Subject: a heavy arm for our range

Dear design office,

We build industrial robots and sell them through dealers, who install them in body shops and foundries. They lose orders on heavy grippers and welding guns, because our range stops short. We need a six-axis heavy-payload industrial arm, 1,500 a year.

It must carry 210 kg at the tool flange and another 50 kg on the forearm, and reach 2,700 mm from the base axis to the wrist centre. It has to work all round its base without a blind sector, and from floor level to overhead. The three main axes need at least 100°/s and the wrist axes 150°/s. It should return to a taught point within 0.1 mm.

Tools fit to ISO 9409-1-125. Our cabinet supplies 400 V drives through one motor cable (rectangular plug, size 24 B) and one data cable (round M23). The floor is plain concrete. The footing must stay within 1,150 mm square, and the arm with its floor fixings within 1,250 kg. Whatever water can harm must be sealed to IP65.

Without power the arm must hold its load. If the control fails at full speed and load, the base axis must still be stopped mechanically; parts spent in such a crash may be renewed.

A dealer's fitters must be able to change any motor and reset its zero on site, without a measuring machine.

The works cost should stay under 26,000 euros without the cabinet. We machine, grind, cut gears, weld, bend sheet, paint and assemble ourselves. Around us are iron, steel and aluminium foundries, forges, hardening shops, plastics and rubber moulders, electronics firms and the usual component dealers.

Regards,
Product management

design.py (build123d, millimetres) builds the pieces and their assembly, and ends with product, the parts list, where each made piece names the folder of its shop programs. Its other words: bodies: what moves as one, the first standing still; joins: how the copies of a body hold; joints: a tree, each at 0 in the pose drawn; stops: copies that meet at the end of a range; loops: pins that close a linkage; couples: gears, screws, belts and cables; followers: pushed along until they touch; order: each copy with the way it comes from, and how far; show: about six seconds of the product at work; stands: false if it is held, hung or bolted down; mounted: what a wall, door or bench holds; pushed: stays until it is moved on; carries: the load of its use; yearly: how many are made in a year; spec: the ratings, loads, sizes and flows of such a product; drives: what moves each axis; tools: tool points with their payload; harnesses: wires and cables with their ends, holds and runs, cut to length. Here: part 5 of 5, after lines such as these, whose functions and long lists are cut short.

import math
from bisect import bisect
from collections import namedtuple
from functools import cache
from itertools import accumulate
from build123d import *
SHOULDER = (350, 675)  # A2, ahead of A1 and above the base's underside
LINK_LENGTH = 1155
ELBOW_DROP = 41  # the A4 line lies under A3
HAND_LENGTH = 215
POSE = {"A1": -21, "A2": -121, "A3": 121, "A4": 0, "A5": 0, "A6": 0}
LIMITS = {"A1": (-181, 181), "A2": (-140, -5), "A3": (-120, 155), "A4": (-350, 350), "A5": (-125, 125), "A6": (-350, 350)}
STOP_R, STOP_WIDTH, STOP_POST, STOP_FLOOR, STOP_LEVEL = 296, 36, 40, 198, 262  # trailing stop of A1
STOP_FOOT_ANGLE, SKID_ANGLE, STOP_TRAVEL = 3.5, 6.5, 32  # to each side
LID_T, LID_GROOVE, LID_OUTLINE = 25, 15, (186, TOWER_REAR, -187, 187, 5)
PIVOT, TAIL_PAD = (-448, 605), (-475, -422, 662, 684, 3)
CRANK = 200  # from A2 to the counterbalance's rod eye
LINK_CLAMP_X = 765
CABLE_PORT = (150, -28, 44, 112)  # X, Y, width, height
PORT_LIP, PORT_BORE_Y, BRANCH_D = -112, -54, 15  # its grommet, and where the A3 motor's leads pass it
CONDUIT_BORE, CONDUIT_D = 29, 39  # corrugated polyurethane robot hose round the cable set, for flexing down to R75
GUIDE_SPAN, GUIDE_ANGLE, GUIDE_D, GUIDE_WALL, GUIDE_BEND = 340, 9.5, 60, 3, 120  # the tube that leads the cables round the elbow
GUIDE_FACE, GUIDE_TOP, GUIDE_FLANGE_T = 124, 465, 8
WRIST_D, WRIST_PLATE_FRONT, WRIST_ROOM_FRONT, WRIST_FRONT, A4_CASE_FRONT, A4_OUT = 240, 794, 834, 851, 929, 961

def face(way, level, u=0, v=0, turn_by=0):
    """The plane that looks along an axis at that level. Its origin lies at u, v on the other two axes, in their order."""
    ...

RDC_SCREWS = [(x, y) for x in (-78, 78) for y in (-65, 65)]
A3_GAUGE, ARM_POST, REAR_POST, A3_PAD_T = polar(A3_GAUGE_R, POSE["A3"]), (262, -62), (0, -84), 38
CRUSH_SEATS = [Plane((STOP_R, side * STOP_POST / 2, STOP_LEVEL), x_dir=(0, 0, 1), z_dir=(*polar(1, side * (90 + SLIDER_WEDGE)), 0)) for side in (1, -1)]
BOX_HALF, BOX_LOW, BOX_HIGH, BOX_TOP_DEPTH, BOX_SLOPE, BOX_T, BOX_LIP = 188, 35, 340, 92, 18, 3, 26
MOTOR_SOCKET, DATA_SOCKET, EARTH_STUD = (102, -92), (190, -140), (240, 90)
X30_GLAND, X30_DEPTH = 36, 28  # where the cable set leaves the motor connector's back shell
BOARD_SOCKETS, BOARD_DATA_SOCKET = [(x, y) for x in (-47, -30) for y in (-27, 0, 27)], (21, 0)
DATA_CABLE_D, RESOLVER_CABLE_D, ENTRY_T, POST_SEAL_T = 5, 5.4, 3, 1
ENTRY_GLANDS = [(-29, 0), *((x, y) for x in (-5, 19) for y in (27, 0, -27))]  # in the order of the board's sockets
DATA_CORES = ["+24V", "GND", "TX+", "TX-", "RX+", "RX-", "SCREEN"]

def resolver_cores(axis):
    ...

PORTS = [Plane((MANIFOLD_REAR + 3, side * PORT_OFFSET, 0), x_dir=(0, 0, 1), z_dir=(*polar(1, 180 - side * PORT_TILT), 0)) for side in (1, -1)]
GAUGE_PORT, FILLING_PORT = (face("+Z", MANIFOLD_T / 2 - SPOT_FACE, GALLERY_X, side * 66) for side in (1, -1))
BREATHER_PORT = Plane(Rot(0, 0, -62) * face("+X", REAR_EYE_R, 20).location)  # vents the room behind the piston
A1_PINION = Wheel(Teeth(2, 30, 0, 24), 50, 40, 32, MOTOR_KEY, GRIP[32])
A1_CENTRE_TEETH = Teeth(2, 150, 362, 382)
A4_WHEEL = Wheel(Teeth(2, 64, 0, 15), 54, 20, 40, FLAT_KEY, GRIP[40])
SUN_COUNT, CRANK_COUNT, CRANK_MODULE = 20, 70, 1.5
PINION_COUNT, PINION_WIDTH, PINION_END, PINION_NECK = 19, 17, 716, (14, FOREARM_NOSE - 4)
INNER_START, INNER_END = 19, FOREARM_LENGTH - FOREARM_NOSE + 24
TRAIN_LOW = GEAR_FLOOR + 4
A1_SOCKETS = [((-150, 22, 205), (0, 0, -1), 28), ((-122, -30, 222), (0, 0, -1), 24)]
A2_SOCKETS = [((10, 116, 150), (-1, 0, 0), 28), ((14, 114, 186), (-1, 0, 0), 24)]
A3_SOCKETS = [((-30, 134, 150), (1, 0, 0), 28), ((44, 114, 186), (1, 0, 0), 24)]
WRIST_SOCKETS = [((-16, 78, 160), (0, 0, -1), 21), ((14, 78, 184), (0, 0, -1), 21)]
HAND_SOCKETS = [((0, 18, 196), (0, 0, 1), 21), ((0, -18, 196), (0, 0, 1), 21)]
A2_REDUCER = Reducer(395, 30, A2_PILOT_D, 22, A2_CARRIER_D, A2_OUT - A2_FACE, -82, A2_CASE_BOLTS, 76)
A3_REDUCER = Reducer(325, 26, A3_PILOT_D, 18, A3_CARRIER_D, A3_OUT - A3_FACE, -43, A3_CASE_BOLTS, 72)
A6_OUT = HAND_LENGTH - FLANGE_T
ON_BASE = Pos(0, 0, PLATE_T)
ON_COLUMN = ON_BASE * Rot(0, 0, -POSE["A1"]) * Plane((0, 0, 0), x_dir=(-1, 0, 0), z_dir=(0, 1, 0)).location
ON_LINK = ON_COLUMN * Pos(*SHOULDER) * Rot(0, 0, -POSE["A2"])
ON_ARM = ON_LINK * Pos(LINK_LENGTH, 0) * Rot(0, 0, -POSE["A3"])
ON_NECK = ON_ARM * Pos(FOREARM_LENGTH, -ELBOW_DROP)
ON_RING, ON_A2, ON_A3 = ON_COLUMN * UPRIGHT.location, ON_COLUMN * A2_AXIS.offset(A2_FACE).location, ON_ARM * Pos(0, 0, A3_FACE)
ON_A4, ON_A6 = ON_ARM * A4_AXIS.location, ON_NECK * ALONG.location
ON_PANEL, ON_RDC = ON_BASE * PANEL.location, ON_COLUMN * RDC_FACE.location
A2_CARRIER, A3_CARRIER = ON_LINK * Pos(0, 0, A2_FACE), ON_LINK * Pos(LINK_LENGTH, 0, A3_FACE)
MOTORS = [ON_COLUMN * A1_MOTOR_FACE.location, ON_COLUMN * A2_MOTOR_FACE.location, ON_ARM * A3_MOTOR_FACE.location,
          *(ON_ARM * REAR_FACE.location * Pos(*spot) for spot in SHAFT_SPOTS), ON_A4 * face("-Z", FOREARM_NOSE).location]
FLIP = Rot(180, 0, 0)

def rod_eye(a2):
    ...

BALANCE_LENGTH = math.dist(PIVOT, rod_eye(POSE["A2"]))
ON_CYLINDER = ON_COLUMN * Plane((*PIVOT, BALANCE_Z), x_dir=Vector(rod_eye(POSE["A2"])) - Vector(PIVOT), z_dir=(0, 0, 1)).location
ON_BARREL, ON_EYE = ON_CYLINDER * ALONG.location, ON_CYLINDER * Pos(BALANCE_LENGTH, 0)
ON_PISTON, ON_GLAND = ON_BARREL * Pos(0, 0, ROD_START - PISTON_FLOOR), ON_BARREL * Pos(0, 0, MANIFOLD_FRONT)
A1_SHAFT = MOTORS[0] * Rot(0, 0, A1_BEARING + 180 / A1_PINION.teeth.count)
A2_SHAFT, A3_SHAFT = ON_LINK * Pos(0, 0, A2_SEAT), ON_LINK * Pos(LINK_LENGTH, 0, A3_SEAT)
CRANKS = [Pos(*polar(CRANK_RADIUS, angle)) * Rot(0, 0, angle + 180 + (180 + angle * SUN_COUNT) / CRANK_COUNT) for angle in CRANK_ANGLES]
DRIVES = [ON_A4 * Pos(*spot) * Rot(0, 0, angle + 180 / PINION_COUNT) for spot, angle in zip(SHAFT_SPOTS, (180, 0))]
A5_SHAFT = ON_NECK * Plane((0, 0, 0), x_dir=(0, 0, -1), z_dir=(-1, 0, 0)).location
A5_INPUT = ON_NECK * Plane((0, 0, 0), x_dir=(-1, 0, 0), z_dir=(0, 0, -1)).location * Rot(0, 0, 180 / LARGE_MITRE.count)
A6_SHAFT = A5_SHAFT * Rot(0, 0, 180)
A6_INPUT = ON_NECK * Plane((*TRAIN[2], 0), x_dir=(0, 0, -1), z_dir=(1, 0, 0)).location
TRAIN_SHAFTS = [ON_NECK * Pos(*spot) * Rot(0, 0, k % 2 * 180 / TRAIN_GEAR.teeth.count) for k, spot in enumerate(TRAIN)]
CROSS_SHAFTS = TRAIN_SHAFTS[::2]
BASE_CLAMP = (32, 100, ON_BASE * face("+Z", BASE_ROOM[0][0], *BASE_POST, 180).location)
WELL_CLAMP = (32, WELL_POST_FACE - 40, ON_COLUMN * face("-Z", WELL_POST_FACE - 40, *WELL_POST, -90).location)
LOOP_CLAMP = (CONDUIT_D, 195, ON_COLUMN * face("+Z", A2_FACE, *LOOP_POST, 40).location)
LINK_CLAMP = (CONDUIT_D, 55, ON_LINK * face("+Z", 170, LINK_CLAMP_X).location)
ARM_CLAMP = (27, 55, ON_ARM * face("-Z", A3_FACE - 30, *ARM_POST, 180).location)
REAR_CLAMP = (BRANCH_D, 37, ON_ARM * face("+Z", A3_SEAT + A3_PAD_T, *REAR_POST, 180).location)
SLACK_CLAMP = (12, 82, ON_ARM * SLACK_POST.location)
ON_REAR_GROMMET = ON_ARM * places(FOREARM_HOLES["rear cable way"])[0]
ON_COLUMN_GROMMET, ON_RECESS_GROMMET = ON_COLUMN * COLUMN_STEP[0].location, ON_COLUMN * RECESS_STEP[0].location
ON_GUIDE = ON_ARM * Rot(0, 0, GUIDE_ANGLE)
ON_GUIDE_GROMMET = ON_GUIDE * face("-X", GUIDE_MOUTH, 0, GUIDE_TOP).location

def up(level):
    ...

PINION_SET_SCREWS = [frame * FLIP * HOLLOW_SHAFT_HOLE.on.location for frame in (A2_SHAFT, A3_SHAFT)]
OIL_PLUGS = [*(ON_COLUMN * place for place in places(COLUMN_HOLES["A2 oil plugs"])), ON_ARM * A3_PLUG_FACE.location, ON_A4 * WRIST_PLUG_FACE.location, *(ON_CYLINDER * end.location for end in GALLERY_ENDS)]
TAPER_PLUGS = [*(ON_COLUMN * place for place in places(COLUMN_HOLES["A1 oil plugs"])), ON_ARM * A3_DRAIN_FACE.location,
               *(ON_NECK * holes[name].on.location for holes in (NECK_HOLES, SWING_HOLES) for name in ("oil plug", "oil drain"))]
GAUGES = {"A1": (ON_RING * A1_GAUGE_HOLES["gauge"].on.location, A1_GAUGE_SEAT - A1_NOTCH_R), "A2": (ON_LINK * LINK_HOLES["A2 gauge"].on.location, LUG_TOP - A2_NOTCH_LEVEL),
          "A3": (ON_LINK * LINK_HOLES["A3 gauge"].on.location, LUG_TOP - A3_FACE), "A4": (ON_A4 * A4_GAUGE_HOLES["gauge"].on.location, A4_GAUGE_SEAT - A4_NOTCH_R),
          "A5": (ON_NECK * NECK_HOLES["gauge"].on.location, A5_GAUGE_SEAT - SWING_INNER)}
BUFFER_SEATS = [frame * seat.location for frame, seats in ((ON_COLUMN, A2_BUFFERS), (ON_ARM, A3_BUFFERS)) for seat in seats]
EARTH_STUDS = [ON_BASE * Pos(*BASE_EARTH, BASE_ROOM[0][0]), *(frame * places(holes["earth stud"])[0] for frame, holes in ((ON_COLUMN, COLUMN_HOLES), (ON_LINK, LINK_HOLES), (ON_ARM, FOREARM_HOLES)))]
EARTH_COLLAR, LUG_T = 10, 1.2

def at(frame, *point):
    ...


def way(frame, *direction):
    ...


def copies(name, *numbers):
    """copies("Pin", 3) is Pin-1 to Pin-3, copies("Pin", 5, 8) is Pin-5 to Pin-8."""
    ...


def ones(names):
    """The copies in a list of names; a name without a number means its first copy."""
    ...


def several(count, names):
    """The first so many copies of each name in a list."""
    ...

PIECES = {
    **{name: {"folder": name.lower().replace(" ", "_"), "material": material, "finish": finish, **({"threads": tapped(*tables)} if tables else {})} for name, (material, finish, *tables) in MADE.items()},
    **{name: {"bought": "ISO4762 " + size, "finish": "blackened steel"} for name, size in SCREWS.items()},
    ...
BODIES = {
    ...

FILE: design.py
    "column": [*ones("Column, A1 reducer case, A1 case O-ring, Stop cam, Tube seal, A1 motor, A2 motor, Resolver board, Resolver cover, Resolver gasket, Entry plate, Well clamp, Well clamp screw, "
                     "Loop clamp, A2 reducer case, A2 O-ring, A1 gauge cartridge, Earth stud-2, Earth nut-4, Pivot pin, Support washer, Pivot washer, Pivot bolt"), *copies("Ring screw", 16), *copies("A2 case screw", 24),
               *several(4, "Cam screw, Buffer screw, Main motor screw, A2 motor screw, Post washer, Board post, Board screw, Cover sleeve, Resolver cover screw"), *several(7, "Entry gland, Entry gland nut"),
               *several(2, "A2 buffer, Cam dowel, Main motor O-ring, Oil plug, Taper plug, Eye bearing inner"), *ones("Column grommet, Recess grommet")],
    "A1 centre gear": ones("A1 reducer centre gear"),
    "A1 rotor": ones("A1 rotor, A1 pinion, Pinion washer, Pinion bolt"),
    "A2 rotor": ones("A2 rotor, A2 pinion, Pinion set screw"),
    "link arm": [*ones("Link arm, A2 reducer carrier, A3 reducer carrier, Cable clamp, Cable clamp screw, Eye pin, Eye spacer, Eye bearing inner-3"), *several(15, "A2 carrier screw, A3 carrier screw"),
                 *copies("Eye pin screw", 3), *ones("A2 gauge cartridge, A3 gauge cartridge, Earth stud-3, Earth nut-5")],
    **{f"{axis} crank {k}": [f"{axis} reducer crank-{k}"] for axis in ("A2", "A3") for k in (1, 2, 3)},
    "cylinder": [*ones("Barrel, Rear eye, Manifold, Gland, Bore seal, Rod guide ring, Rod wiper, Pressure gauge, Filling valve, Breather"), *several(4, "Gland screw, Port sealing ring"), *copies("Oil plug", 5, 6),
                 *several(2, "Accumulator, Eye bearing outer, Rod seal")],
    "piston": ones("Piston rod, Piston, Piston screw, Piston seal, Piston O-ring, Piston guide ring, Piston guide ring-2, Rod stud, Rod eye, Eye bearing outer-3"),
    "forearm": [*ones("Forearm, A3 reducer case, A3 O-ring, A3 shaft seal, A3 motor, Main motor O-ring-3, A4 gauge cartridge, Taper plug-3, Cable guide, Guide flange, Guide grommet, Port grommet, "
                      "Rear grommet, Rear clamp, Arm clamp, Slack clamp, Cable clamp screw-2, Wrist plate, Plate O-ring, Wrist housing, A4 reducer case, A4 O-ring, A6 motor, A6 motor O-ring, "
                      "Hollow shaft bearing outer-2, Earth stud-4, Earth nut-6"), *copies("Buffer screw", 5, 8),
                *copies("A3 case screw", 20), *copies("Main motor screw", 5, 8), *copies("Oil plug", 3, 4), *copies("Wrist motor screw", 8), *copies("Wrist screw", 12),
                *several(4, "Pinion bearing outer, Wrist tie screw, A6 motor screw"), *several(2, "A3 buffer, Guide screw, Wrist motor, Wrist motor O-ring, Pinion seal, Pinion shim, Wrist dowel")],
    "A3 rotor": ones("A3 rotor, A3 pinion, Pinion set screw-2"),
    **{f"{axis} rotor": [f"{axis} pinion-1", *(f"{name}-{k}" for name in ("Wrist rotor", "Connecting shaft", "Coupling", "Spline sleeve")), *copies("Coupling screw", 2 * k - 1, 2 * k),
                         *copies("Pinion bearing inner", 2 * k - 1, 2 * k)] for k, axis in ((1, "A4"), (2, "A5"))},
    "A4 input": ones("A4 reducer input, A4 wheel"),
    "neck": [*ones("Neck, A4 reducer carrier, A4 O-ring-2, A5 reducer carrier, A5 O-ring, Hollow shaft bearing outer, Train bearing outer, Neck seal"), *several(12, "Neck screw, A5 carrier screw"),
             *copies("Taper plug", 4, 5), *ones("Neck cap, A5 gauge cartridge, Clocking dowel-2, Trunnion, Trunnion O-ring"), *copies("Clocking dowel", 5, 8), *copies("Trunnion screw", 8)],
    "hollow shaft": [*ones("Hollow shaft, A5 wheel, Large mitre, Large shim, Shaft collar"), *several(2, "Flat key, Hollow shaft bearing inner, Needle bearing")],
    "A5 input": ones("A5 reducer input, Large mitre-2, Large shim-2"),
    "swing": [*ones("Swing housing, Swing cap, Side cover, Cover O-ring, Cheek seal, Cheek bearing, A5 reducer case, A6 reducer case, A6 O-ring"), *copies("A5 case screw", 12), *copies("Cover screw", 8),
              *copies("A6 case screw", 10), *copies("Train bearing outer", 2, 6), *copies("Train shim", 3), *copies("Taper plug", 6, 7),
              *several(2, "Swing cap screw, Cap screw washer, Cap screw O-ring"), *copies("Clocking dowel", 3, 4), *copies("A5 case dowel", 4), *ones("Cover dowel, Flat-sided dowel, Cap O-ring, A5 case O-ring")],
    "A6 rotor": ones("A6 rotor, Inner shaft, Small mitre, Small key, Small shim, Small shim-5, Thrust bearing, Thrust bearing-2, Circlip"),
    "first cross shaft": [*ones("Cross shaft, Small mitre-2, Small shim-2, Mitre spacer, Train gear, Small key-2, Train key"), *copies("Train bearing inner", 2)],
    "idler": [*ones("Idler shaft, Train gear-2, Train key-2"), *copies("Train bearing inner", 3, 4)],
    "last cross shaft": [*ones("Cross shaft-2, Small mitre-3, Small shim-3, Mitre spacer-2, Train gear-3, Small key-3, Train key-3"), *copies("Train bearing inner", 5, 6)],
    "A6 input": ones("A6 reducer input, Small mitre-4, Small shim-4"),
    "flange": [*ones("Tool flange, Flange dowel, A6 reducer carrier"), *copies("Flange screw", 12)],
}


def hinge(moves, on, frame):
    return {"name": moves, "type": "hinge", "on": on, "moves": moves, "at": at(frame), "axis": way(frame)}


def main_axis(name, moves, on, frame):
    return {**hinge(moves, on, frame * FLIP), "name": name, "range": [limit - POSE[name] for limit in LIMITS[name]]}


# The main axes' ranges are the controller's. One to three degrees beyond them, A1 to A3 meet their buffers, and A5 the throat of its fork.
JOINTS = [
    main_axis("A1", "column", "base", ON_RING * up(300)),
    main_axis("A2", "link arm", "column", ON_A2),
    main_axis("A3", "forearm", "link arm", ON_A3),
    main_axis("A4", "neck", "forearm", ON_A4 * up(890)),
    main_axis("A5", "swing", "neck", ON_NECK),
    main_axis("A6", "flange", "swing", ON_A6 * up(A6_OUT)),
    {**hinge("stop", "base", ON_BASE * up(STOP_FLOOR + 10)), "range": [-STOP_TRAVEL, STOP_TRAVEL]},
    hinge("cylinder", "column", ON_CYLINDER),
    {**hinge("piston", "cylinder", ON_PISTON), "type": "slide",
     "range": [round(length - BALANCE_LENGTH, 1) for length in (math.dist(PIVOT, SHOULDER) - CRANK - 1, math.dist(PIVOT, rod_eye(LIMITS["A2"][1])) + 1)]},
    hinge("A1 centre gear", "column", ON_RING * up(340)),
    hinge("A1 rotor", "column", A1_SHAFT),
    hinge("A2 rotor", "column", A2_SHAFT),
    hinge("A3 rotor", "forearm", A3_SHAFT),
    *(hinge(f"{axis} crank {k}", "link arm", carrier * up(-20) * place) for axis, carrier in (("A2", A2_CARRIER), ("A3", A3_CARRIER)) for k, place in enumerate(CRANKS, 1)),
    hinge("A4 rotor", "forearm", DRIVES[0] * up(WRIST_PLATE_FRONT)),
    hinge("A4 input", "forearm", ON_A4 * up(WRIST_FRONT)),
    hinge("A5 rotor", "forearm", DRIVES[1] * up(WRIST_PLATE_FRONT)),
    hinge("hollow shaft", "neck", ON_A4 * up(A4_OUT)),
    hinge("A5 input", "neck", A5_INPUT * up(80)),
    hinge("A6 rotor", "forearm", A6_SHAFT * up(INNER_END)),
    *(hinge(name, "swing", frame * up(TRAIN_LOW)) for name, frame in zip(("first cross shaft", "idler", "last cross shaft"), TRAIN_SHAFTS)),
    hinge("A6 input", "swing", A6_INPUT * up(45)),
]


def couple(follows, drive, ratio, between, **more):
    return {"follows": follows, "drive": drive, "ratio": ratio, "between": ones(between), **more}


WRIST_STAGE = A4_WHEEL.teeth.count / PINION_COUNT
COUPLES = [
    couple("A1 centre gear", "A1", 51.4, "A1 reducer centre gear, A1 reducer carrier", unit=True),
    couple("A1 rotor", "A1 centre gear", -A1_CENTRE_TEETH.count / A1_PINION.teeth.count, "A1 pinion, A1 reducer centre gear"),
    *(couple(f"A2 crank {k}", "A2", A2_REDUCER.pins, f"A2 reducer crank-{k}, A2 reducer carrier", unit=True) for k in (1, 2, 3)),
    *(couple(f"A3 crank {k}", "A3", -A3_REDUCER.pins, f"A3 reducer crank-{k}, A3 reducer case", unit=True) for k in (1, 2, 3)),
    *(couple(f"{axis} rotor", f"{axis} crank 1", -CRANK_COUNT / SUN_COUNT - 1 / size.pins, f"{axis} pinion, {axis} reducer crank", planet=True) for axis, size in (("A2", A2_REDUCER), ("A3", A3_REDUCER))),
    couple("A4 input", "A4", -65, "A4 reducer input, A4 reducer carrier", unit=True),
    couple("A4 rotor", "A4 input", -WRIST_STAGE, "A4 pinion, A4 wheel"),
    couple("A5 input", "A5", -71, "A5 reducer input, A5 reducer case", unit=True),
    couple("hollow shaft", "A5 input", 1, "Large mitre, Large mitre-2"),
    couple("A5 rotor", "hollow shaft", -WRIST_STAGE, "A5 pinion, A5 wheel"),
    couple("A6 input", "A6", -155, "A6 reducer input, A6 reducer carrier", unit=True),
    couple("last cross shaft", "A6 input", -1, "Small mitre-3, Small mitre-4"),
    couple("idler", "last cross shaft", -1, "Train gear-2, Train gear-3"),
    couple("first cross shaft", "idler", -1, "Train gear, Train gear-2"),
    couple("A6 rotor", "first cross shaft", -1, "Small mitre, Small mitre-2"),
]


def pressed(into, names):
    return [[copy, *ones(into), "press"] for copy in ones(names)]


JOINS = [
    ["Barrel-1", "Rear eye-1", "weld"], ["Barrel-1", "Manifold-1", "weld"], ["Cable guide-1", "Guide flange-1", "weld"],  # MAG fillet welds, all round
    *(join for k in (1, 2) for join in ([f"Crush sleeve-{k}", "Stop slider-1", "weld"], [f"A1 buffer-{k}", f"Crush sleeve-{k}", "press"])),
    *([f"Connecting shaft-{k}", f"{end}-{k}", "weld"] for k in (1, 2) for end in ("Coupling", "Spline sleeve")),  # TIG, between centres
    *([f"Coupling-{k}", f"Wrist rotor-{k}", "clamp"] for k in (1, 2)),
    ["Shaft collar-1", "Hollow shaft-1", "clamp"],
    *pressed("Floor plate-2", "Locating pin"), *pressed("Floor plate-4", "Flat-sided pin"), *pressed("Base", "Cable tube, Clocking dowel"), *pressed("Cable tube", "Tube grommet"),
    *([nut, "Connector box-1", "press"] for nut in copies("Plate nut", 6)), *([nut, "Connector plate-1", "press"] for nut in copies("Connector nut", 4)),
    *pressed("Column", "Tube seal, Column grommet, Recess grommet, Pivot pin"), *pressed("A1 rotor", "A1 pinion"),
    *pressed("A1 reducer case", "Cam dowel, Cam dowel-2"), *pressed("Neck", "Clocking dowel-2, Neck cap"), *pressed("Swing housing", "Clocking dowel-3, Clocking dowel-4"), *pressed("A6 reducer carrier", "Flange dowel"),
    *([pin, "Neck-1", "press"] for pin in copies("Clocking dowel", 5, 8)), *([pin, "Swing housing-1", "press"] for pin in copies("A5 case dowel", 4)),
    *pressed("Rear eye", "Eye bearing outer, Eye bearing outer-2"), *pressed("Rod eye", "Eye bearing outer-3"),
    *pressed("Gland", "Bore seal"),  # stretched in its groove
    *pressed("Forearm", "A3 shaft seal, Port grommet, Rear grommet"), *pressed("Cable guide", "Guide grommet"),
    *pressed("A4 pinion", "Pinion bearing inner, Pinion bearing inner-2"), *pressed("A5 pinion", "Pinion bearing inner-3, Pinion bearing inner-4"),
    *pressed("Wrist housing", "Pinion bearing outer, Pinion bearing outer-3"),
    *pressed("Wrist plate", "Pinion bearing outer-2, Pinion bearing outer-4, Hollow shaft bearing outer-2, Pinion seal, Pinion seal-2, Wrist dowel, Wrist dowel-2"),
    *pressed("A4 reducer input", "A4 wheel"), *pressed("A5 reducer input", "Large mitre-2"), *pressed("A6 reducer input", "Small mitre-4"),
    *pressed("Hollow shaft", "A5 wheel, Large mitre, Needle bearing, Needle bearing-2"),
    *pressed("Hollow shaft", "Hollow shaft bearing inner, Hollow shaft bearing inner-2"),  # a push fit on h6 shafting, located by the hubs and the collar
    *pressed("Neck", "Hollow shaft bearing outer, Train bearing outer, Trunnion"), *pressed("Trunnion", "Neck seal"), *pressed("Inner shaft", "Small mitre"),
    *pressed("Cross shaft", "Small mitre-2, Train gear, Train bearing inner, Train bearing inner-2"),
    *pressed("Idler shaft", "Train gear-2, Train bearing inner-3, Train bearing inner-4"),
    *pressed("Cross shaft-2", "Small mitre-3, Train gear-3, Train bearing inner-5, Train bearing inner-6"),
    *pressed("Swing housing", "Cheek seal, Cheek bearing, Cover dowel, Flat-sided dowel, Train bearing outer-3, Train bearing outer-5"),
    *pressed("Side cover", "Train bearing outer-2, Train bearing outer-4, Train bearing outer-6"),
]


def put(what, frame=None, travel=0):
    """A step: the copies come along the frame's Z, from its far side if travel is negative."""
    names = [what] if what[0] == "@" else ones(what) if isinstance(what, str) else what
    return {"put": names, **({"from": way(frame, 0, 0, math.copysign(1, travel)), "travel": abs(travel)} if frame else {})}


def led(what, frame, *moves):
    """A step of several straight moves, from the place outward."""
    return {**put(what), "path": [way(frame, *move) for move in moves]}


def singly(name, count, frame, travel):
    """Screws that stand round a piece come from its side, one by one."""
    return [put([copy], frame, travel) for copy in copies(name, count)]


def fitted(name, steps_aside, frame, travel):
    """Builds a group aside, and puts it."""
    return [{"group": name, "steps": steps_aside}, put("@" + name, frame, travel)]


def bearing(name, k, frame, travel):
    return put(f"{name} bearing inner-{k}, {name} bearing outer-{k}", frame, travel)


def keyed(names, frame):
    return put(names, frame * Rot(0, 90, 0), 8)


def plugged(k, name="Oil plug"):
    return put(f"{name}-{k}", (OIL_PLUGS if name == "Oil plug" else TAPER_PLUGS)[k - 1], 25)


def stretched(name):
    return {**put(name), "in_place": "opened"}  # an O-ring stays whole, and is stretched or folded into its groove


def gauged(axis):
    seat, reach = GAUGES[axis]
    return put(f"{axis} gauge cartridge", seat, reach + 5)


def buffered(axis, first):
    return [step for k in (first, first + 1) for step in (put(f"{axis} buffer-{k - first + 1}", BUFFER_SEATS[k], 10), put(copies("Buffer screw", 2 * k + 1, 2 * k + 2), BUFFER_SEATS[k], 48))]


def earthed(k, travel):
    return [put(f"Earth stud-{k}", EARTH_STUDS[k - 1], travel), put(f"Earth nut-{k + 2}", EARTH_STUDS[k - 1], travel)]


def drive_line(k):
    """A motor goes in and comes out with its shaft. The hole in the forearm's nose leads the sleeve's funnel onto the pinion's point, and the motor is turned until the splines meet."""
    frame = DRIVES[k - 1]
    return fitted(f"drive line {k}", [put(f"Connecting shaft-{k}"), put(f"Coupling-{k}", frame, -20), put(f"Spline sleeve-{k}", frame, 20),
                                     put(f"Wrist motor-{k}, Wrist rotor-{k}", frame, -60), put(copies("Coupling screw", 2 * k - 1, 2 * k), frame * Rot(0, 90, 0), 35),
                                     stretched(f"Wrist motor O-ring-{k}")], frame, -1000)


def main_motor(k, frame, travel):
    return fitted(f"A{k} motor", [put(f"A{k} motor, A{k} rotor"), put(f"A{k} pinion", frame, 80), put(f"Pinion set screw-{k - 1}", PINION_SET_SCREWS[k - 2], 14), stretched(f"Main motor O-ring-{k}")],
                  frame, travel)


def pinion_steps(axis, k):
    """The front bearing is pressed onto the pinion by its inner ring, on the bench. Both then drop into the housing, whose seat at 70 C is 0.04 wider than the bearing."""
    return fitted(f"{axis} pinion", [put(f"{axis} pinion"), bearing("Pinion", k, ON_A4, 20)], ON_A4, -60)


def cross_shaft_steps(k):
    frame = CROSS_SHAFTS[k - 1]
    return fitted(f"cross shaft {k}", [put(f"Cross shaft-{k}"), bearing("Train", 4 * k - 3, frame, -45), put(f"Mitre spacer-{k}", frame, -35), put(f"Small shim-{k + 1}", frame, -25),
                                      keyed(f"Small key-{k + 1}, Train key-{2 * k - 1}", frame)], frame, 100)


WRIST_STEPS = [
    put("Neck"), bearing("Hollow shaft", 1, A5_SHAFT, 190), put("Clocking dowel-2", A5_SHAFT, 20),
    *fitted("hollow shaft", [put("Hollow shaft"), put("Shaft collar", A5_SHAFT, -60), put("Needle bearing-2", A5_SHAFT, -65), put("Needle bearing", A5_SHAFT, -20)], A5_SHAFT, 240),
    put("Large shim", ON_A6, 150), led("Flat key", ON_NECK, (0, 0, -4), (30, 0, 0), (0, 0, -90)), led("Large mitre", ON_NECK, (45, 0, 0), (0, 0, -120)),
    *fitted("inner shaft", [put("Inner shaft"), keyed("Small key", A6_SHAFT), put("Small mitre", ON_A6, 25), put("Small shim", ON_A6, -430), put("Thrust bearing", ON_A6, -430)], ON_A6, 550),
    put("Thrust bearing-2", ON_A6, -45), put("Small shim-5", ON_A6, -45), stretched("Circlip"), put("Neck cap", ON_A6, 20), plugged(4, "Taper plug"), plugged(5, "Taper plug"), gauged("A5"),
    *fitted("A4 reducer", [put("A4 reducer case, A4 reducer carrier, A4 reducer input"), stretched("A4 O-ring"), stretched("A4 O-ring-2"), gauged("A4")], ON_A4, -220), *singly("Neck screw", 12, ON_A4, 48),
    *fitted("gear case", [put("Wrist housing"), put(copies("Pinion shim", 2), ON_A4, -60), *pinion_steps("A4", 1), *pinion_steps("A5", 3), plugged(4)], ON_A4, -130),
    put("A4 wheel", ON_A4, -130), keyed("Flat key-2", A5_SHAFT), put("A5 wheel", ON_A4, -110),
    # The rear bearings stand over the wheels, so they follow them. They (at 110 C) and then the plate (at 70 C) are dropped on warm, and shrink tight: nothing is pressed through the front bearings.
    bearing("Hollow shaft", 2, ON_A4, -90), bearing("Pinion", 2, ON_A4, -90), bearing("Pinion", 4, ON_A4, -90),
    *fitted("plate", [put("Wrist plate"), put(copies("Pinion seal", 2), ON_A4, 30), put(copies("Wrist dowel", 2), ON_A4, 50), put("Plate O-ring", ON_A4, 20)], ON_A4, -100),
    put(copies("Wrist tie screw", 4), ON_A4, 155),
    *fitted("A6 motor", [put("A6 motor, A6 rotor"), stretched("A6 motor O-ring")], MOTORS[5], 70), put(copies("A6 motor screw", 4), MOTORS[5], 200),
]
HAND_STEPS = [
    *fitted("swing", [put("Swing housing"), plugged(6, "Taper plug"), plugged(7, "Taper plug"), put("Cover dowel, Flat-sided dowel", ON_NECK, 15), put(copies("Clocking dowel", 3, 4), ON_A6, 20),
                      put(copies("A5 case dowel", 4), ON_NECK, -50), put(copies("Cap screw O-ring", 2), ON_NECK, -40)], ON_A6, 220),
    put(copies("Clocking dowel", 5, 8), ON_NECK, -90),
    led("Small mitre-2", ON_NECK, (16, 0, 0), (0, 0, -170)),  # it rests on an anvil that stands up through the reducer's bore, while its shaft is pressed in
    *cross_shaft_steps(1), put("Trunnion O-ring", ON_NECK, 70), *fitted("trunnion", [put("Trunnion"), put("Neck seal", ON_NECK, -10)], ON_NECK, 70), put(copies("Trunnion screw", 8), ON_NECK, 70),
    *fitted("A5 reducer", [put("A5 reducer case, A5 reducer carrier, A5 reducer input"), put("Large shim-2", ON_NECK, 45), put("Large mitre-2", ON_NECK, 40),
                           put("A5 O-ring", ON_NECK, 30), stretched("A5 case O-ring")], ON_NECK, -120),
    put(copies("A5 carrier screw", 12), ON_NECK, -95), put(copies("A5 case screw", 12), ON_NECK, -60),  # tightened in turn, they draw the reducer onto its spring pins
    put("Cheek seal", ON_NECK, 60), put("Cheek bearing", ON_NECK, 60),  # a feeler strip between neck and cheek backs the press
    *fitted("swing cap", [put("Swing cap"), stretched("Cap O-ring")], ON_NECK, -30), *singly("Cap screw washer", 2, ON_NECK, 20), *singly("Swing cap screw", 2, ON_NECK, 80),
    put("Small mitre-3", ON_A6, 90), *cross_shaft_steps(2),
    *fitted("idler", [put("Idler shaft"), bearing("Train", 3, ON_NECK, -20), keyed("Train key-2", TRAIN_SHAFTS[1])], ON_NECK, 50),
    # Nothing is pressed through the balls from here on. The gears (at 170 C their bores are 0.02 wider), the upper bearings (at 110 C) and the cover (at 70 C) are dropped on warm, and shrink tight.
    *(put(f"Train gear-{k}", ON_NECK, 45) for k in (1, 2, 3)), *(bearing("Train", k, ON_NECK, 20) for k in (2, 4, 6)),
    *fitted("side cover", [put("Side cover"), put(copies("Train shim", 3), ON_NECK, -12), put("Cover O-ring", ON_NECK, -12)], ON_NECK, 30), put(copies("Cover screw", 8), ON_NECK, 30),
    *fitted("A6 reducer", [put("A6 reducer case, A6 reducer carrier, A6 reducer input"), put("Small shim-4", ON_A6, -30), put("Small mitre-4", ON_A6, -30), stretched("A6 O-ring"),
                           put("Flange dowel", ON_A6, 25)], ON_A6, 50),
    put(copies("A6 case screw", 10), ON_A6, 60), put("Tool flange", ON_A6, 30), put(copies("Flange screw", 12), ON_A6, 40),
]

BALANCE_STEPS = [
    put("Barrel"), put("Manifold", ON_BARREL, 30), put("Rear eye", ON_BARREL, -20), bearing("Eye", 1, ON_CYLINDER, -50), bearing("Eye", 2, ON_CYLINDER, 50),
    # The gland slides on from the piston's end, so that no lip crosses the flats.
    *fitted("rod", [put("Piston rod"), *fitted("gland", [put("Gland"), *map(stretched, ones("Bore seal, Rod guide ring, Rod seal, Rod seal-2, Rod wiper"))], ON_BARREL, -320),
                    *fitted("piston", [put("Piston"), *map(stretched, ones("Piston O-ring, Piston seal, Piston guide ring, Piston guide ring-2"))], ON_BARREL, -20), put("Piston screw", ON_BARREL, -70)],
            ON_BARREL, 340), put(copies("Gland screw", 4), ON_BARREL, 40),
    *(put(f"Port sealing ring-{k}", ON_CYLINDER * port.location, 12) for k, port in enumerate((*PORTS, GAUGE_PORT, FILLING_PORT), 1)),
    plugged(5), plugged(6), put("Pressure gauge, Filling valve", ON_CYLINDER, 20), put("Breather", ON_CYLINDER * BREATHER_PORT.location, 20),
    *(put(f"Accumulator-{k}", ON_CYLINDER * port.location, 30) for k, port in enumerate(PORTS, 1)),
]
SLIDER_STEPS = [put("Stop slider"), *(put(f"{name}-{k}", ON_BASE * seat.location, 20) for name in ("Crush sleeve", "A1 buffer") for k, seat in enumerate(CRUSH_SEATS, 1))]
ORDER = [
    # The foot is built upside down, so that a straight driver reaches both bolt circles.
    {"group": "foot", "steps": [
        put("Column"), put("Pivot pin", ON_COLUMN, 80), put("Tube seal", ON_BASE, 400), *earthed(2, 360),
        *fitted("A1 reducer", [put("A1 reducer case, A1 reducer carrier, A1 reducer centre gear"), stretched("A1 case O-ring"), stretched("A1 carrier O-ring"), gauged("A1"),
                               put(copies("Cam dowel", 2), ON_BASE, -80)], ON_BASE, -60),
        put(copies("Ring screw", 16), ON_BASE, -130),
        put("Stop cam", ON_BASE, -50), put(copies("Cam screw", 4), ON_BASE, -140),
        *fitted("base", [put("Base"), *fitted("tube", [put("Cable tube"), stretched("Tube O-ring")], ON_BASE, 50), put("Tube grommet", ON_BASE, -220), *fitted("slider", SLIDER_STEPS, ON_BASE, 140),
                         put("Clocking dowel", ON_BASE, 30), led("Base clamp", ON_BASE, (0, 0, 18), (-220, 0, 0), (0, 0, -190)),
                         *(led(name, ON_BASE, (0, 0, 45), (120, 0, 0)) for name in ("Earth stud", "Earth nut-3"))], ON_BASE, -230),
        put(copies("A1 carrier screw", 18), ON_BASE, -270)]},
    # The floor plates lie loose until they are pinned and bolted to the base. Only then are the anchors' holes drilled through them.
    put(copies("Floor plate", 4)), put("Locating pin, Flat-sided pin", ON_BASE, 40), put("@foot", ON_BASE, 80), *singly("Floor washer", 8, ON_BASE, 20), *singly("Floor bolt", 8, ON_BASE, 65),
    *singly("Anchor", 12, ON_BASE, 40), *singly("Anchor washer", 12, ON_BASE, 40), *singly("Anchor nut", 12, ON_BASE, 40),
    led("Stop lid", ON_BASE, (0, 0, LID_GROOVE + 1), (200, 0, 0)), put(copies("Lid screw", 6), ON_BASE, 42),
    {"group": "box", "steps": [put("Connector box"), *(led([nut], ON_PANEL, (0, 0, -4), (100 if k < 3 else -100, 0, 0), (0, 0, 20)) for k, nut in enumerate(copies("Plate nut", 6)))]},
    led("@box", ON_BASE, (60, 0, 0)), led(copies("Serrated washer", 4), ON_BASE, (220, 0, 0)), led(copies("Box screw", 4), ON_BASE, (220, 0, 0)),
    put(copies("Taper plug", 2), ON_BASE, 340), led("Well clamp", ON_COLUMN, (-60, 0, -30), (0, 320, 0)), put("Well clamp screw", ON_COLUMN, 70),
    *fitted("A1 motor", [put("A1 motor, A1 rotor"), put("A1 pinion", ON_BASE, -50), put("Pinion washer", ON_BASE, -10), put("Pinion bolt", ON_BASE, -30), stretched("Main motor O-ring")], ON_BASE, 420),
    put(copies("Main motor screw", 4), ON_BASE, 330),
    *fitted("A2 reducer", [put([*ones("A2 reducer case, A2 reducer carrier"), *copies("A2 reducer crank", 3)]), stretched("A2 O-ring")], ON_A2, 180), put(copies("A2 case screw", 24), ON_A2, 60),
    plugged(1), plugged(2), *main_motor(2, ON_A2, -240), put(copies("A2 motor screw", 4), ON_A2, -260),
    *buffered("A2", 0), put("Column grommet", ON_COLUMN_GROMMET, 70), put("Recess grommet", ON_RECESS_GROMMET, 120),
    *fitted("link arm", [put("Link arm"), led("Cable clamp", ON_LINK, (0, 0, 32), (LINK_LENGTH - LINK_CLAMP_X, 0, 0), (0, 0, 130)), put("Cable clamp screw", ON_LINK, -55),
                         put("Eye spacer", ON_LINK, 140), gauged("A2"), gauged("A3"), *earthed(3, 120)], ON_LINK, 220), put(copies("A2 carrier screw", 15), ON_LINK, 220),
    # The empty counterbalance slides onto its pin. Its rod eye is then led into the link arm, and the rod is turned onto it by its flats.
    # A second spanner holds the eye's neck. 300 N m give the stud 80 kN, twice the greatest pull, so the joint never opens and the stud feels under 20 MPa of each stroke.
    put("Support washer", ON_COLUMN, 90), {"group": "counterbalance", "steps": BALANCE_STEPS},
    put("@counterbalance", ON_COLUMN, 200), put("Pivot washer", ON_COLUMN, 10), put("Pivot bolt", ON_COLUMN, 35),
    {"group": "rod eye", "steps": [put("Rod eye"), put("Rod stud", ON_BARREL, -40), bearing("Eye", 3, ON_EYE, 50)]}, led("@rod eye", ON_EYE, (34, 0, 0), (0, -125, 0), (0, 0, 150)),
    put("Eye pin", ON_LINK, 170), put(copies("Eye pin screw", 3), ON_LINK, 30), put("Loop clamp", ON_A2, 260),
    *fitted("forearm", [
        put("Forearm"), put("A3 shaft seal", ON_A3, 100), led("Arm clamp", ON_ARM, (0, 15, -35), (560, 0, 0)), put("Cable clamp screw-2", ON_A3, 55),
        led("Rear clamp", ON_ARM, (0, 0, 18), (0, -REAR_POST[1], 0), (0, 0, -120)), put("Slack clamp", ON_ARM, -160),
        *fitted("A3 reducer", [put([*ones("A3 reducer case, A3 reducer carrier"), *copies("A3 reducer crank", 3)]), stretched("A3 O-ring")], ON_A3, 90), put(copies("A3 case screw", 20), ON_A3, 60),
        *buffered("A3", 2), *earthed(4, 150), plugged(3), plugged(3, "Taper plug")], ON_A3, -100),
    put(copies("A3 carrier screw", 15), ON_A3, 170),
    *fitted("cable guide", [put("Cable guide"), put("Guide flange", ON_A3, -30), put("Guide grommet", ON_GUIDE_GROMMET, 25)], ON_A3, 40), put(copies("Guide screw", 2), ON_A3, 35),
    # Grommets are split, and go in round the cables. The glands are tightened on their cables before the entry plate goes onto its seat
    put("Port grommet", ON_ARM, -30), put("Rear grommet", ON_REAR_GROMMET, 20),
    *fitted("entry plate", [put("Entry plate"), put(copies("Entry gland", 7), ON_RDC, -12), put(copies("Entry gland nut", 7), ON_RDC, 10)], ON_RDC, 30),
    put(copies("Post washer", 4), ON_RDC, 10), put(copies("Board post", 4), ON_RDC, 15),
    # The cable set is laid here, while the forearm's nose and its three motor bores are open. The A3 motor then slides in on two guide studs, which keep its pinion off the seal's lip.
    *main_motor(3, ON_A3, -210), put(copies("Main motor screw", 5, 8), ON_A3, -260),
    # The A6 motor is plugged while the wrist hangs before the nose. As the wrist goes on, the slack is drawn back through the port, and laid in its clamp.
    *fitted("wrist", WRIST_STEPS, ON_A4, 240), *singly("Wrist screw", 12, ON_A4, 195), *HAND_STEPS,
    *drive_line(1), *drive_line(2), put(copies("Wrist motor screw", 8), MOTORS[3], 260),
    put("Resolver board", ON_RDC, 20), put(copies("Board screw", 4), ON_RDC, 12),
    put("Resolver gasket", ON_RDC, 38), put("Resolver cover", ON_RDC, 36), *singly("Cover sleeve", 4, ON_RDC, 10),
    *(led([screw], ON_RDC, (0, 0, 21), (0, y, 0)) for screw, (_, y) in zip(copies("Resolver cover screw", 4), RDC_SCREWS)),
    *fitted("connector plate", [put("Connector plate"), put(copies("Connector nut", 4), ON_PANEL, -5), put("Motor connector, Data connector, Earth bolt", ON_PANEL, 30),
                                put(copies("Connector screw", 4), ON_PANEL, 15), put("Data connector nut, Earth nut", ON_PANEL, -25), put("Earth nut-2", ON_PANEL, -25)], ON_PANEL, 40),
    put(copies("Plate screw", 6), ON_PANEL, 15),
]

# ================================================================ wiring
# The cabinet is left out. Its rails come in at the connector plate:
#   X30: six servo inverters, 3 x 400 V. The main motors give 1.2 N m an ampere: A1 and A3 take 19 A at their rated torque (47 A peak), A2 22.5 A (63 A peak).
#        A4 and A5 (0.9 N m an ampere) take 10 A (24 A peak), A6 6 A (17 A peak). Peaks last under a second. The brake driver gives 24 V and 1 A for each brake.
#        The cabinet's stop circuit cuts the inverters and lets the brakes fall in.
#   X31: 24 V, 0.5 A for the resolver board, and two RS-422 pairs.
# Each motor has six cores from X30 (windings, earth, brake) and one screened cable to the resolver board (resolver, thermistor), where the screen is earthed.
# The motor cores are single and fine-stranded, and lie loose in their sleeves, so that nothing in the set is over 5.4 thick: it bears 330 degrees of twist a metre.
# Wherever they leave the castings they lie in closed conduit or sleeve. The conduit's ends swivel in their clamps and grommets.
# A1 then twists 181 degrees into the 1.5 m from the base's clamp to the well. A3 is crossed in a free bow of 0.62 m, an S at mid-range and a U at each end, which twists 110 degrees each way, 180 a metre.
# The earth bolt, base, column, link arm and forearm each have a bonding wire from X30's earth contacts; serrated washers bond the box to the base.
COLOURS = ["white", "brown", "green", "yellow", "grey", "pink", "blue", "red"]
PLUGGED_AFTER = {3: "Main motor screw-5", 4: "Wrist motor screw-1", 5: "Wrist motor screw-1", 6: "A6 motor screw-1"}
AMPS = [19, 22.5, 19, 10, 10, 6]
SOCKETS = [A1_SOCKETS, A2_SOCKETS, A3_SOCKETS, WRIST_SOCKETS, WRIST_SOCKETS, HAND_SOCKETS]
STATORS = ones("A1 motor, A2 motor, A3 motor, Wrist motor, Wrist motor-2, A6 motor")


def motor_end(axis, k):
    mouth, out, d = SOCKETS[axis - 1][k]
    return {"on": STATORS[axis - 1], "by": f"{'M23' if d > 21 else 'M17'} {(6, 9)[k]}", "at": at(MOTORS[axis - 1], *mouth), "out": way(MOTORS[axis - 1], *out), "keyed": "coded inserts, and labels",
            **({"amps": 30, "mm2": 6} if axis <= 3 and not k else {}), **({"after": PLUGGED_AFTER[axis], "fitted_in_place": True} if axis in PLUGGED_AFTER else {})}


def motor_cores(axis):
    size, amps = 6 if axis <= 3 else 1.5, AMPS[axis - 1]
    cores = [(f"U{axis}", size, "black", amps), (f"V{axis}", size, "brown", amps), (f"W{axis}", size, "grey", amps), ("PE", size, "green-yellow", 0), (f"BRAKE{axis}+", 0.5, "red", 1), (f"BRAKE{axis}-", 0.5, "blue", 1)]
    return [[net, f"X30.{6 * (axis - 1) + pin}", f"XM{axis}.{pin}", f"{mm2} mm2 {colour} flex 600 V", load] for pin, (net, mm2, colour, load) in enumerate(cores, 1)]


def pinned(nets):
    """Pin, net and colour of each core. The last net is the screen's drain wire."""
    return [(str(pin), net, colour) for pin, (net, colour) in enumerate(zip(nets, [*COLOURS[:len(nets) - 1], "black"]), 1)]


def signal_cable(d, start, end, nets):
    return {"kind": f"{len(nets) - 1}x0.14 screened twisted-pair robot cable", "d": d, "from": start, "to": end, "cores": [[net, pin, pin, colour, 0.1] for pin, net, colour in pinned(nets)]}


def earth_end(k, frame, *out):
    return {"on": f"Earth stud-{k}", "by": "ring M8", "at": at(EARTH_STUDS[k - 1], 0, 0, EARTH_COLLAR), "out": way(frame, *Vector(out).normalized()), "row": way(EARTH_STUDS[k - 1])}


def clamped(copy, clamp):
    return {"by": copy, "at": at(clamp[2], 0, 0, clamp[1]), "along": way(clamp[2], 1, 0, 0)}


def breakout(frame, point, along):
    return {"at": at(frame, *point), "along": way(frame, *Vector(along).normalized())}


def gripped(copy, frame):
    return {"by": copy, **breakout(frame, (0, 0, -5), (0, 0, 1))}


def covered(cover, *run):
    return {"via": list(run), "cover": cover}


def via(frame, *points):
    return [at(frame, *point) for point in points]


GUIDE_CORNER, CONDUIT = GUIDE_BEND * (1 - math.sqrt(0.5)), f"conduit {CONDUIT_BORE}"
BOARD_NETS, ENTRY_LENGTHS = [DATA_CORES, *map(resolver_cores, range(1, 7))], (190, 170, 190, 220, 190, 205, 225)
HARNESSES = [{
    "name": "Cable set",
    "after": "Board post-1",
    "ends": {
        "X30": {"on": "Connector plate-1", "drawn": "Motor connector-1", "by": "heavy-duty 41", "amps": 40, "fitted_in_place": True,
                "at": at(ON_PANEL, MOTOR_SOCKET[0] + X30_GLAND, MOTOR_SOCKET[1], BOX_T - X30_DEPTH), "out": way(ON_PANEL, 0, 0, -1)},
        "X31": {"on": "Connector plate-1", "drawn": "Data connector-1", "by": "M23 8", "at": at(ON_PANEL, *DATA_SOCKET, -14), "out": way(ON_PANEL, 0, 0, -1)},
        "PE": {"on": "Earth bolt-1", "by": "ring M8", "at": at(ON_PANEL, *EARTH_STUD, -6.8), "out": way(ON_PANEL, 0, -1, 0), "row": way(ON_PANEL, 0, 0, -1)},
        "PE1": earth_end(1, ON_BASE, 0, -1, 0), "PE2": earth_end(2, ON_COLUMN, 1, 0, 0.3), "PE3": earth_end(3, ON_LINK, -1, 0, 0), "PE4": earth_end(4, ON_ARM, 1, 0, 0),
        **{f"J{k}": {"board": "Resolver board-1", "ref": f"J{k}", "keyed": "labels, and the lengths of their leads", "fitted_in_place": True} for k in range(1, 8)},
        **{f"S{k}": {"on": f"Entry gland-{k}", "by": "strip", **breakout(ON_RDC, (*spot, 9), (0, 0, 1))} for k, spot in enumerate(ENTRY_GLANDS, 1)},
        **{f"{name}{axis}": motor_end(axis, k) for axis in range(1, 7) for k, name in enumerate(("XM", "XP"))},
    },
    "holds": {
        "box": breakout(ON_BASE, (372, -92, 140), (-1, 0, -0.3)),
        "base": clamped("Base clamp-1", BASE_CLAMP),
        "well": clamped("Well clamp-1", WELL_CLAMP),
        "column": breakout(ON_COLUMN, (0, 516, 0), (0, 1, 0)),
        "A1": breakout(ON_COLUMN, (-200, 528, -104), (-1, -0.6, 0.1)),
        "tail": breakout(ON_COLUMN, (-280, 505, -78), (-1, -0.1, 0.7)),
        "A2": gripped("Recess grommet-1", ON_RECESS_GROMMET),
        "wall": gripped("Column grommet-1", ON_COLUMN_GROMMET),
        "loop": clamped("Loop clamp-1", LOOP_CLAMP),
        "link": clamped("Cable clamp-1", LINK_CLAMP),
        "guide": gripped("Guide grommet-1", ON_GUIDE_GROMMET),
        "arm": clamped("Arm clamp-1", ARM_CLAMP),
        "fork": breakout(ARM_CLAMP[2], (26, 0, ARM_CLAMP[1]), (1, 0, 0)),
        "port": gripped("Port grommet-1", ON_ARM * face("-Z", PORT_LIP, CABLE_PORT[0], PORT_BORE_Y).location),
        "slack": {**clamped("Slack clamp-1", SLACK_CLAMP), "after": "Wrist screw-12"},
        "A3": breakout(ON_ARM, (CABLE_PORT[0], PORT_BORE_Y, -140), (0, 0, -1)),
        "middle": clamped("Rear clamp-1", REAR_CLAMP),
        "rear": gripped("Rear grommet-1", ON_REAR_GROMMET),
        **{f"entry {k}": gripped(f"Entry gland-{k}", ON_RDC * Pos(*spot, -9)) for k, spot in enumerate(ENTRY_GLANDS, 1)},
        "A6": breakout(ON_ARM, (420, -ELBOW_DROP, -20), (1, 0, 0.2)),
    },
    "runs": [
        ["X30", 135, "box"], ["X31", 155, "box"], ["PE", 270, *via(ON_BASE, (490, -20, 120), (440, -80, 140)), "box"], ["box", 84, "base"],
        # A loop in the base and the stretch up the tube share the twist of A1.
        covered("braid", "base", 1465, *via(ON_BASE, (130, -150, 100), (-40, -200, 70), (-170, -160, 55), (-205, -60, 52), (-130, 5, 58), (-35, 5, 100), (0, 0, 200), (0, 0, 400)), "well"),
        ["well", 24, "column"],
        covered("braid", "column", 355, *via(ON_COLUMN, (-12, 590, -28), (-60, 615, -88), (-130, 575, -108)), "A1"), ["A1", 92, "tail"],
        covered("sleeve", "A1", 235, *via(ON_COLUMN, (-265, 478, -82), (-302, 490, -35)), "XM1"), ["tail", 200, *via(ON_COLUMN, (-305, 505, -35), (-298, 530, 20)), "XP1"],
        *(["tail", length, *via(ON_COLUMN, (-312, 519, -45)), *via(ON_RDC, (x - 4, y + 24, -77)), f"entry {k}"] for k, ((x, y), length) in enumerate(zip(ENTRY_GLANDS, ENTRY_LENGTHS), 1)),
        # Each jacket ends inside its gland. The cores go on in a bow, and are plugged before the board is screwed down.
        *([f"entry {k}", 23, f"S{k}"] for k in range(1, 8)),
        *([f"S{k}", 85, *via(ON_RDC, ((x + socket[0]) / 2, y + math.copysign(24, y or x), 16)), f"J{k}"] for k, ((x, y), socket) in enumerate(zip(ENTRY_GLANDS, (BOARD_DATA_SOCKET, *BOARD_SOCKETS)), 1)),
        covered("braid", "column", 390, *via(ON_COLUMN, (25, 600, 15), (95, 625, 25), (155, 585, -10), (185, 565, -75)), "A2"), covered("sleeve", "A2", 146, "XM2"), ["A2", 190, "XP2"],
        covered("braid", "column", 490, *via(ON_COLUMN, (10, 600, -40), (60, 625, -115), (105, 565, -110), (88, 526, -20)), "wall"),
        covered(CONDUIT, "wall", 395, *via(ON_COLUMN, (76, 509, 142), (73, 472, 194), (90, 428, 234), (134, 391, 260), (195, 381, 270)), "loop"),
        covered(CONDUIT, "loop", 1073, *via(ON_COLUMN, (350, 500, 268), (372, 600, 258)), *via(ON_LINK, (100, -10, 250), (420, -30, 235)), "link"),
        covered(CONDUIT, "link", 620, "guide"),
        covered("braid", "guide", 750, *via(ON_GUIDE, (GUIDE_SPAN - GUIDE_BEND, 0, GUIDE_TOP), (GUIDE_SPAN - GUIDE_CORNER, 0, GUIDE_TOP - GUIDE_CORNER), (GUIDE_SPAN, 0, 330), (GUIDE_SPAN, 0, 130)),
                *via(ON_ARM, (338, 20, 55), (322, -40, 30)), "arm"),
        ["arm", 26, "fork"],  # from here to the four motors on the forearm
        ["fork", 186, *via(ON_ARM, (168, -50, -20)), "port"], covered("sleeve", "port", 33, "A3"),
        covered("sleeve", "A3", 265, *via(ON_ARM, (120, -120, -250)), "XM3"), ["A3", 230, *via(ON_ARM, (150, -100, -270)), "XP3"],
        covered("braid", "fork", 251, *via(ON_ARM, (150, -66, -12)), "middle"), covered("braid", "middle", 210, "rear"),
        covered("sleeve", "rear", 140, "XM4"), ["rear", 180, "XP4"], covered("sleeve", "rear", 165, "XM5"), ["rear", 165, "XP5"],
        # The A6 leads keep their slack in a bight behind the port. Out of its clamp, they reach from the fork to 230 beyond the forearm's nose; the drawn-off wrist's sockets lie 44 beyond it.
        covered("braid", "fork", 340, *via(ON_ARM, (165, -38, 0), (90, -50, -22), (55, -30, -48), (90, 0, -64)), "slack"),
        covered("braid", "slack", 275, *via(ON_ARM, (300, -25, -45)), "A6"), covered("sleeve", "A6", 101, "XM6"), ["A6", 115, "XP6"],
        ["box", 230, *via(ON_BASE, (325, -55, 100), (302, 0, 50)), "PE1"], ["column", 275, *via(ON_COLUMN, (25, 560, -15), (62, 520, -40), (68, 450, -55)), "PE2"],
        ["link", 370, *via(ON_LINK, (865, 45, 215), (985, 75, 212)), "PE3"], ["fork", 195, *via(ON_ARM, (170, -45, 8)), "PE4"],
    ],
    "wires": [*(core for axis in range(1, 7) for core in motor_cores(axis)), *(["PE", f"X30.{pin}", f"{end}.1", "6 mm2 green-yellow flex"] for pin, end in enumerate(("PE", "PE1", "PE2", "PE3", "PE4"), 37)),
              *([net, f"S{k}.{pin}", f"J{k}.{pin}", f"0.14 mm2 {colour} flex", 0.1] for k, nets in enumerate(BOARD_NETS, 1) for pin, net, colour in pinned(nets))],
    "cables": [signal_cable(DATA_CABLE_D, "X31", "S1", DATA_CORES), *(signal_cable(RESOLVER_CABLE_D, f"S{axis + 1}", f"XP{axis}", resolver_cores(axis)) for axis in range(1, 7))],
}]

# Rated and peak torque in N m, and degrees a second. Rated is what the reducer bears, or the motor gives through its gearing at 85% (A6: 78%) if that is less; at peak a motor gives three times as much.
# The motors' kilowatts hold without end, at their rated torque and 2200 to 3300 rpm; at top speed they give that torque only for the seconds of a move.
# A2 holds 9800 N m when the loaded arm reaches out. The counterbalance, filled to 150 bar, then has 200 bar and takes 7300 of them; in no pose does it leave more than 4800 to the drive.
RATINGS = [("A1", "A1 motor, A1 rotor", 5000, 12000, 123), ("A2", "A2 motor, A2 rotor", 6100, 17000, 115), ("A3", "A3 motor, A3 rotor", 4900, 12000, 112),
           ("A4", "Wrist motor, Wrist rotor", 1600, 3900, 179), ("A5", "Wrist motor-2, Wrist rotor-2", 1600, 3900, 172), ("A6", "A6 motor, A6 rotor", 720, 2000, 219)]
COUPLED = {"A5": {"with": "A4"}, "A6": {"with": "A5"}}  # A6 turns with A4 as well

product = {
    "name": "Six-axis heavy-payload industrial arm",
    "yearly": 1500,
    "pieces": PIECES,
    "bodies": BODIES,
    "joins": JOINS,
    "joints": JOINTS,
    "loops": [{"between": ["piston", "link arm"], "at": at(ON_EYE), "axis": way(ON_EYE)}],
    "couples": COUPLES,
    "followers": [{"joint": "stop", "between": [buffer, "Stop cam-1"], "pushed": True} for buffer in copies("A1 buffer", 2)],
    "stops": [{"joint": "stop", "at": end, "between": ones("Stop slider, Base")} for end in (-STOP_TRAVEL, STOP_TRAVEL)],
    "drives": [{"joint": axis, "by": ones(by), "rated": rated, "peak": peak, "speed": speed, "brake": True, **COUPLED.get(axis, {})} for axis, by, rated, peak, speed in RATINGS],
    "tools": [{"on": "Tool flange-1", "at": at(ON_A6, 0, 0, HAND_LENGTH), "payload_kg": 210}],
    "order": ORDER,
    "harnesses": HARNESSES,
    "show": [{"move": {"A1": 30, "A2": 62, "A3": -22, "A5": 50}, "seconds": 1.4}, {"move": {"A6": 90}, "seconds": 0.5},
             {"move": {"A1": -70, "A2": 30, "A3": -60, "A4": 90, "A5": -45}, "seconds": 1.6}, {"move": {"A2": 70, "A3": -75, "A4": 180, "A5": -80, "A6": -90}, "seconds": 1.2},
             {"move": dict.fromkeys(POSE, 0), "seconds": 1.6}],
    "stands": False,
    "mounted": [*copies("Floor plate", 4), *copies("Anchor", 12)],
    "carries": [{"on": ones("Tool flange"), "newtons": 2060}, {"on": ones("Forearm"), "newtons": 490}],
    # The mass is the robot's, and that of the floor plates with their anchors. IP65 holds for gears, wrist, motors, plugs and the resolver box.
    # Connector box, base, column and link arm are open and drain; only insulated cables and sealed plugs lie in them.
    "spec": {"grams": 1070000 + 57000, "volts": 400, "ip": 65, "mates": [["Tool flange-1", "PCD 125"]], "loads": [{"in": "Barrel-1", "bar": 230}]},
}
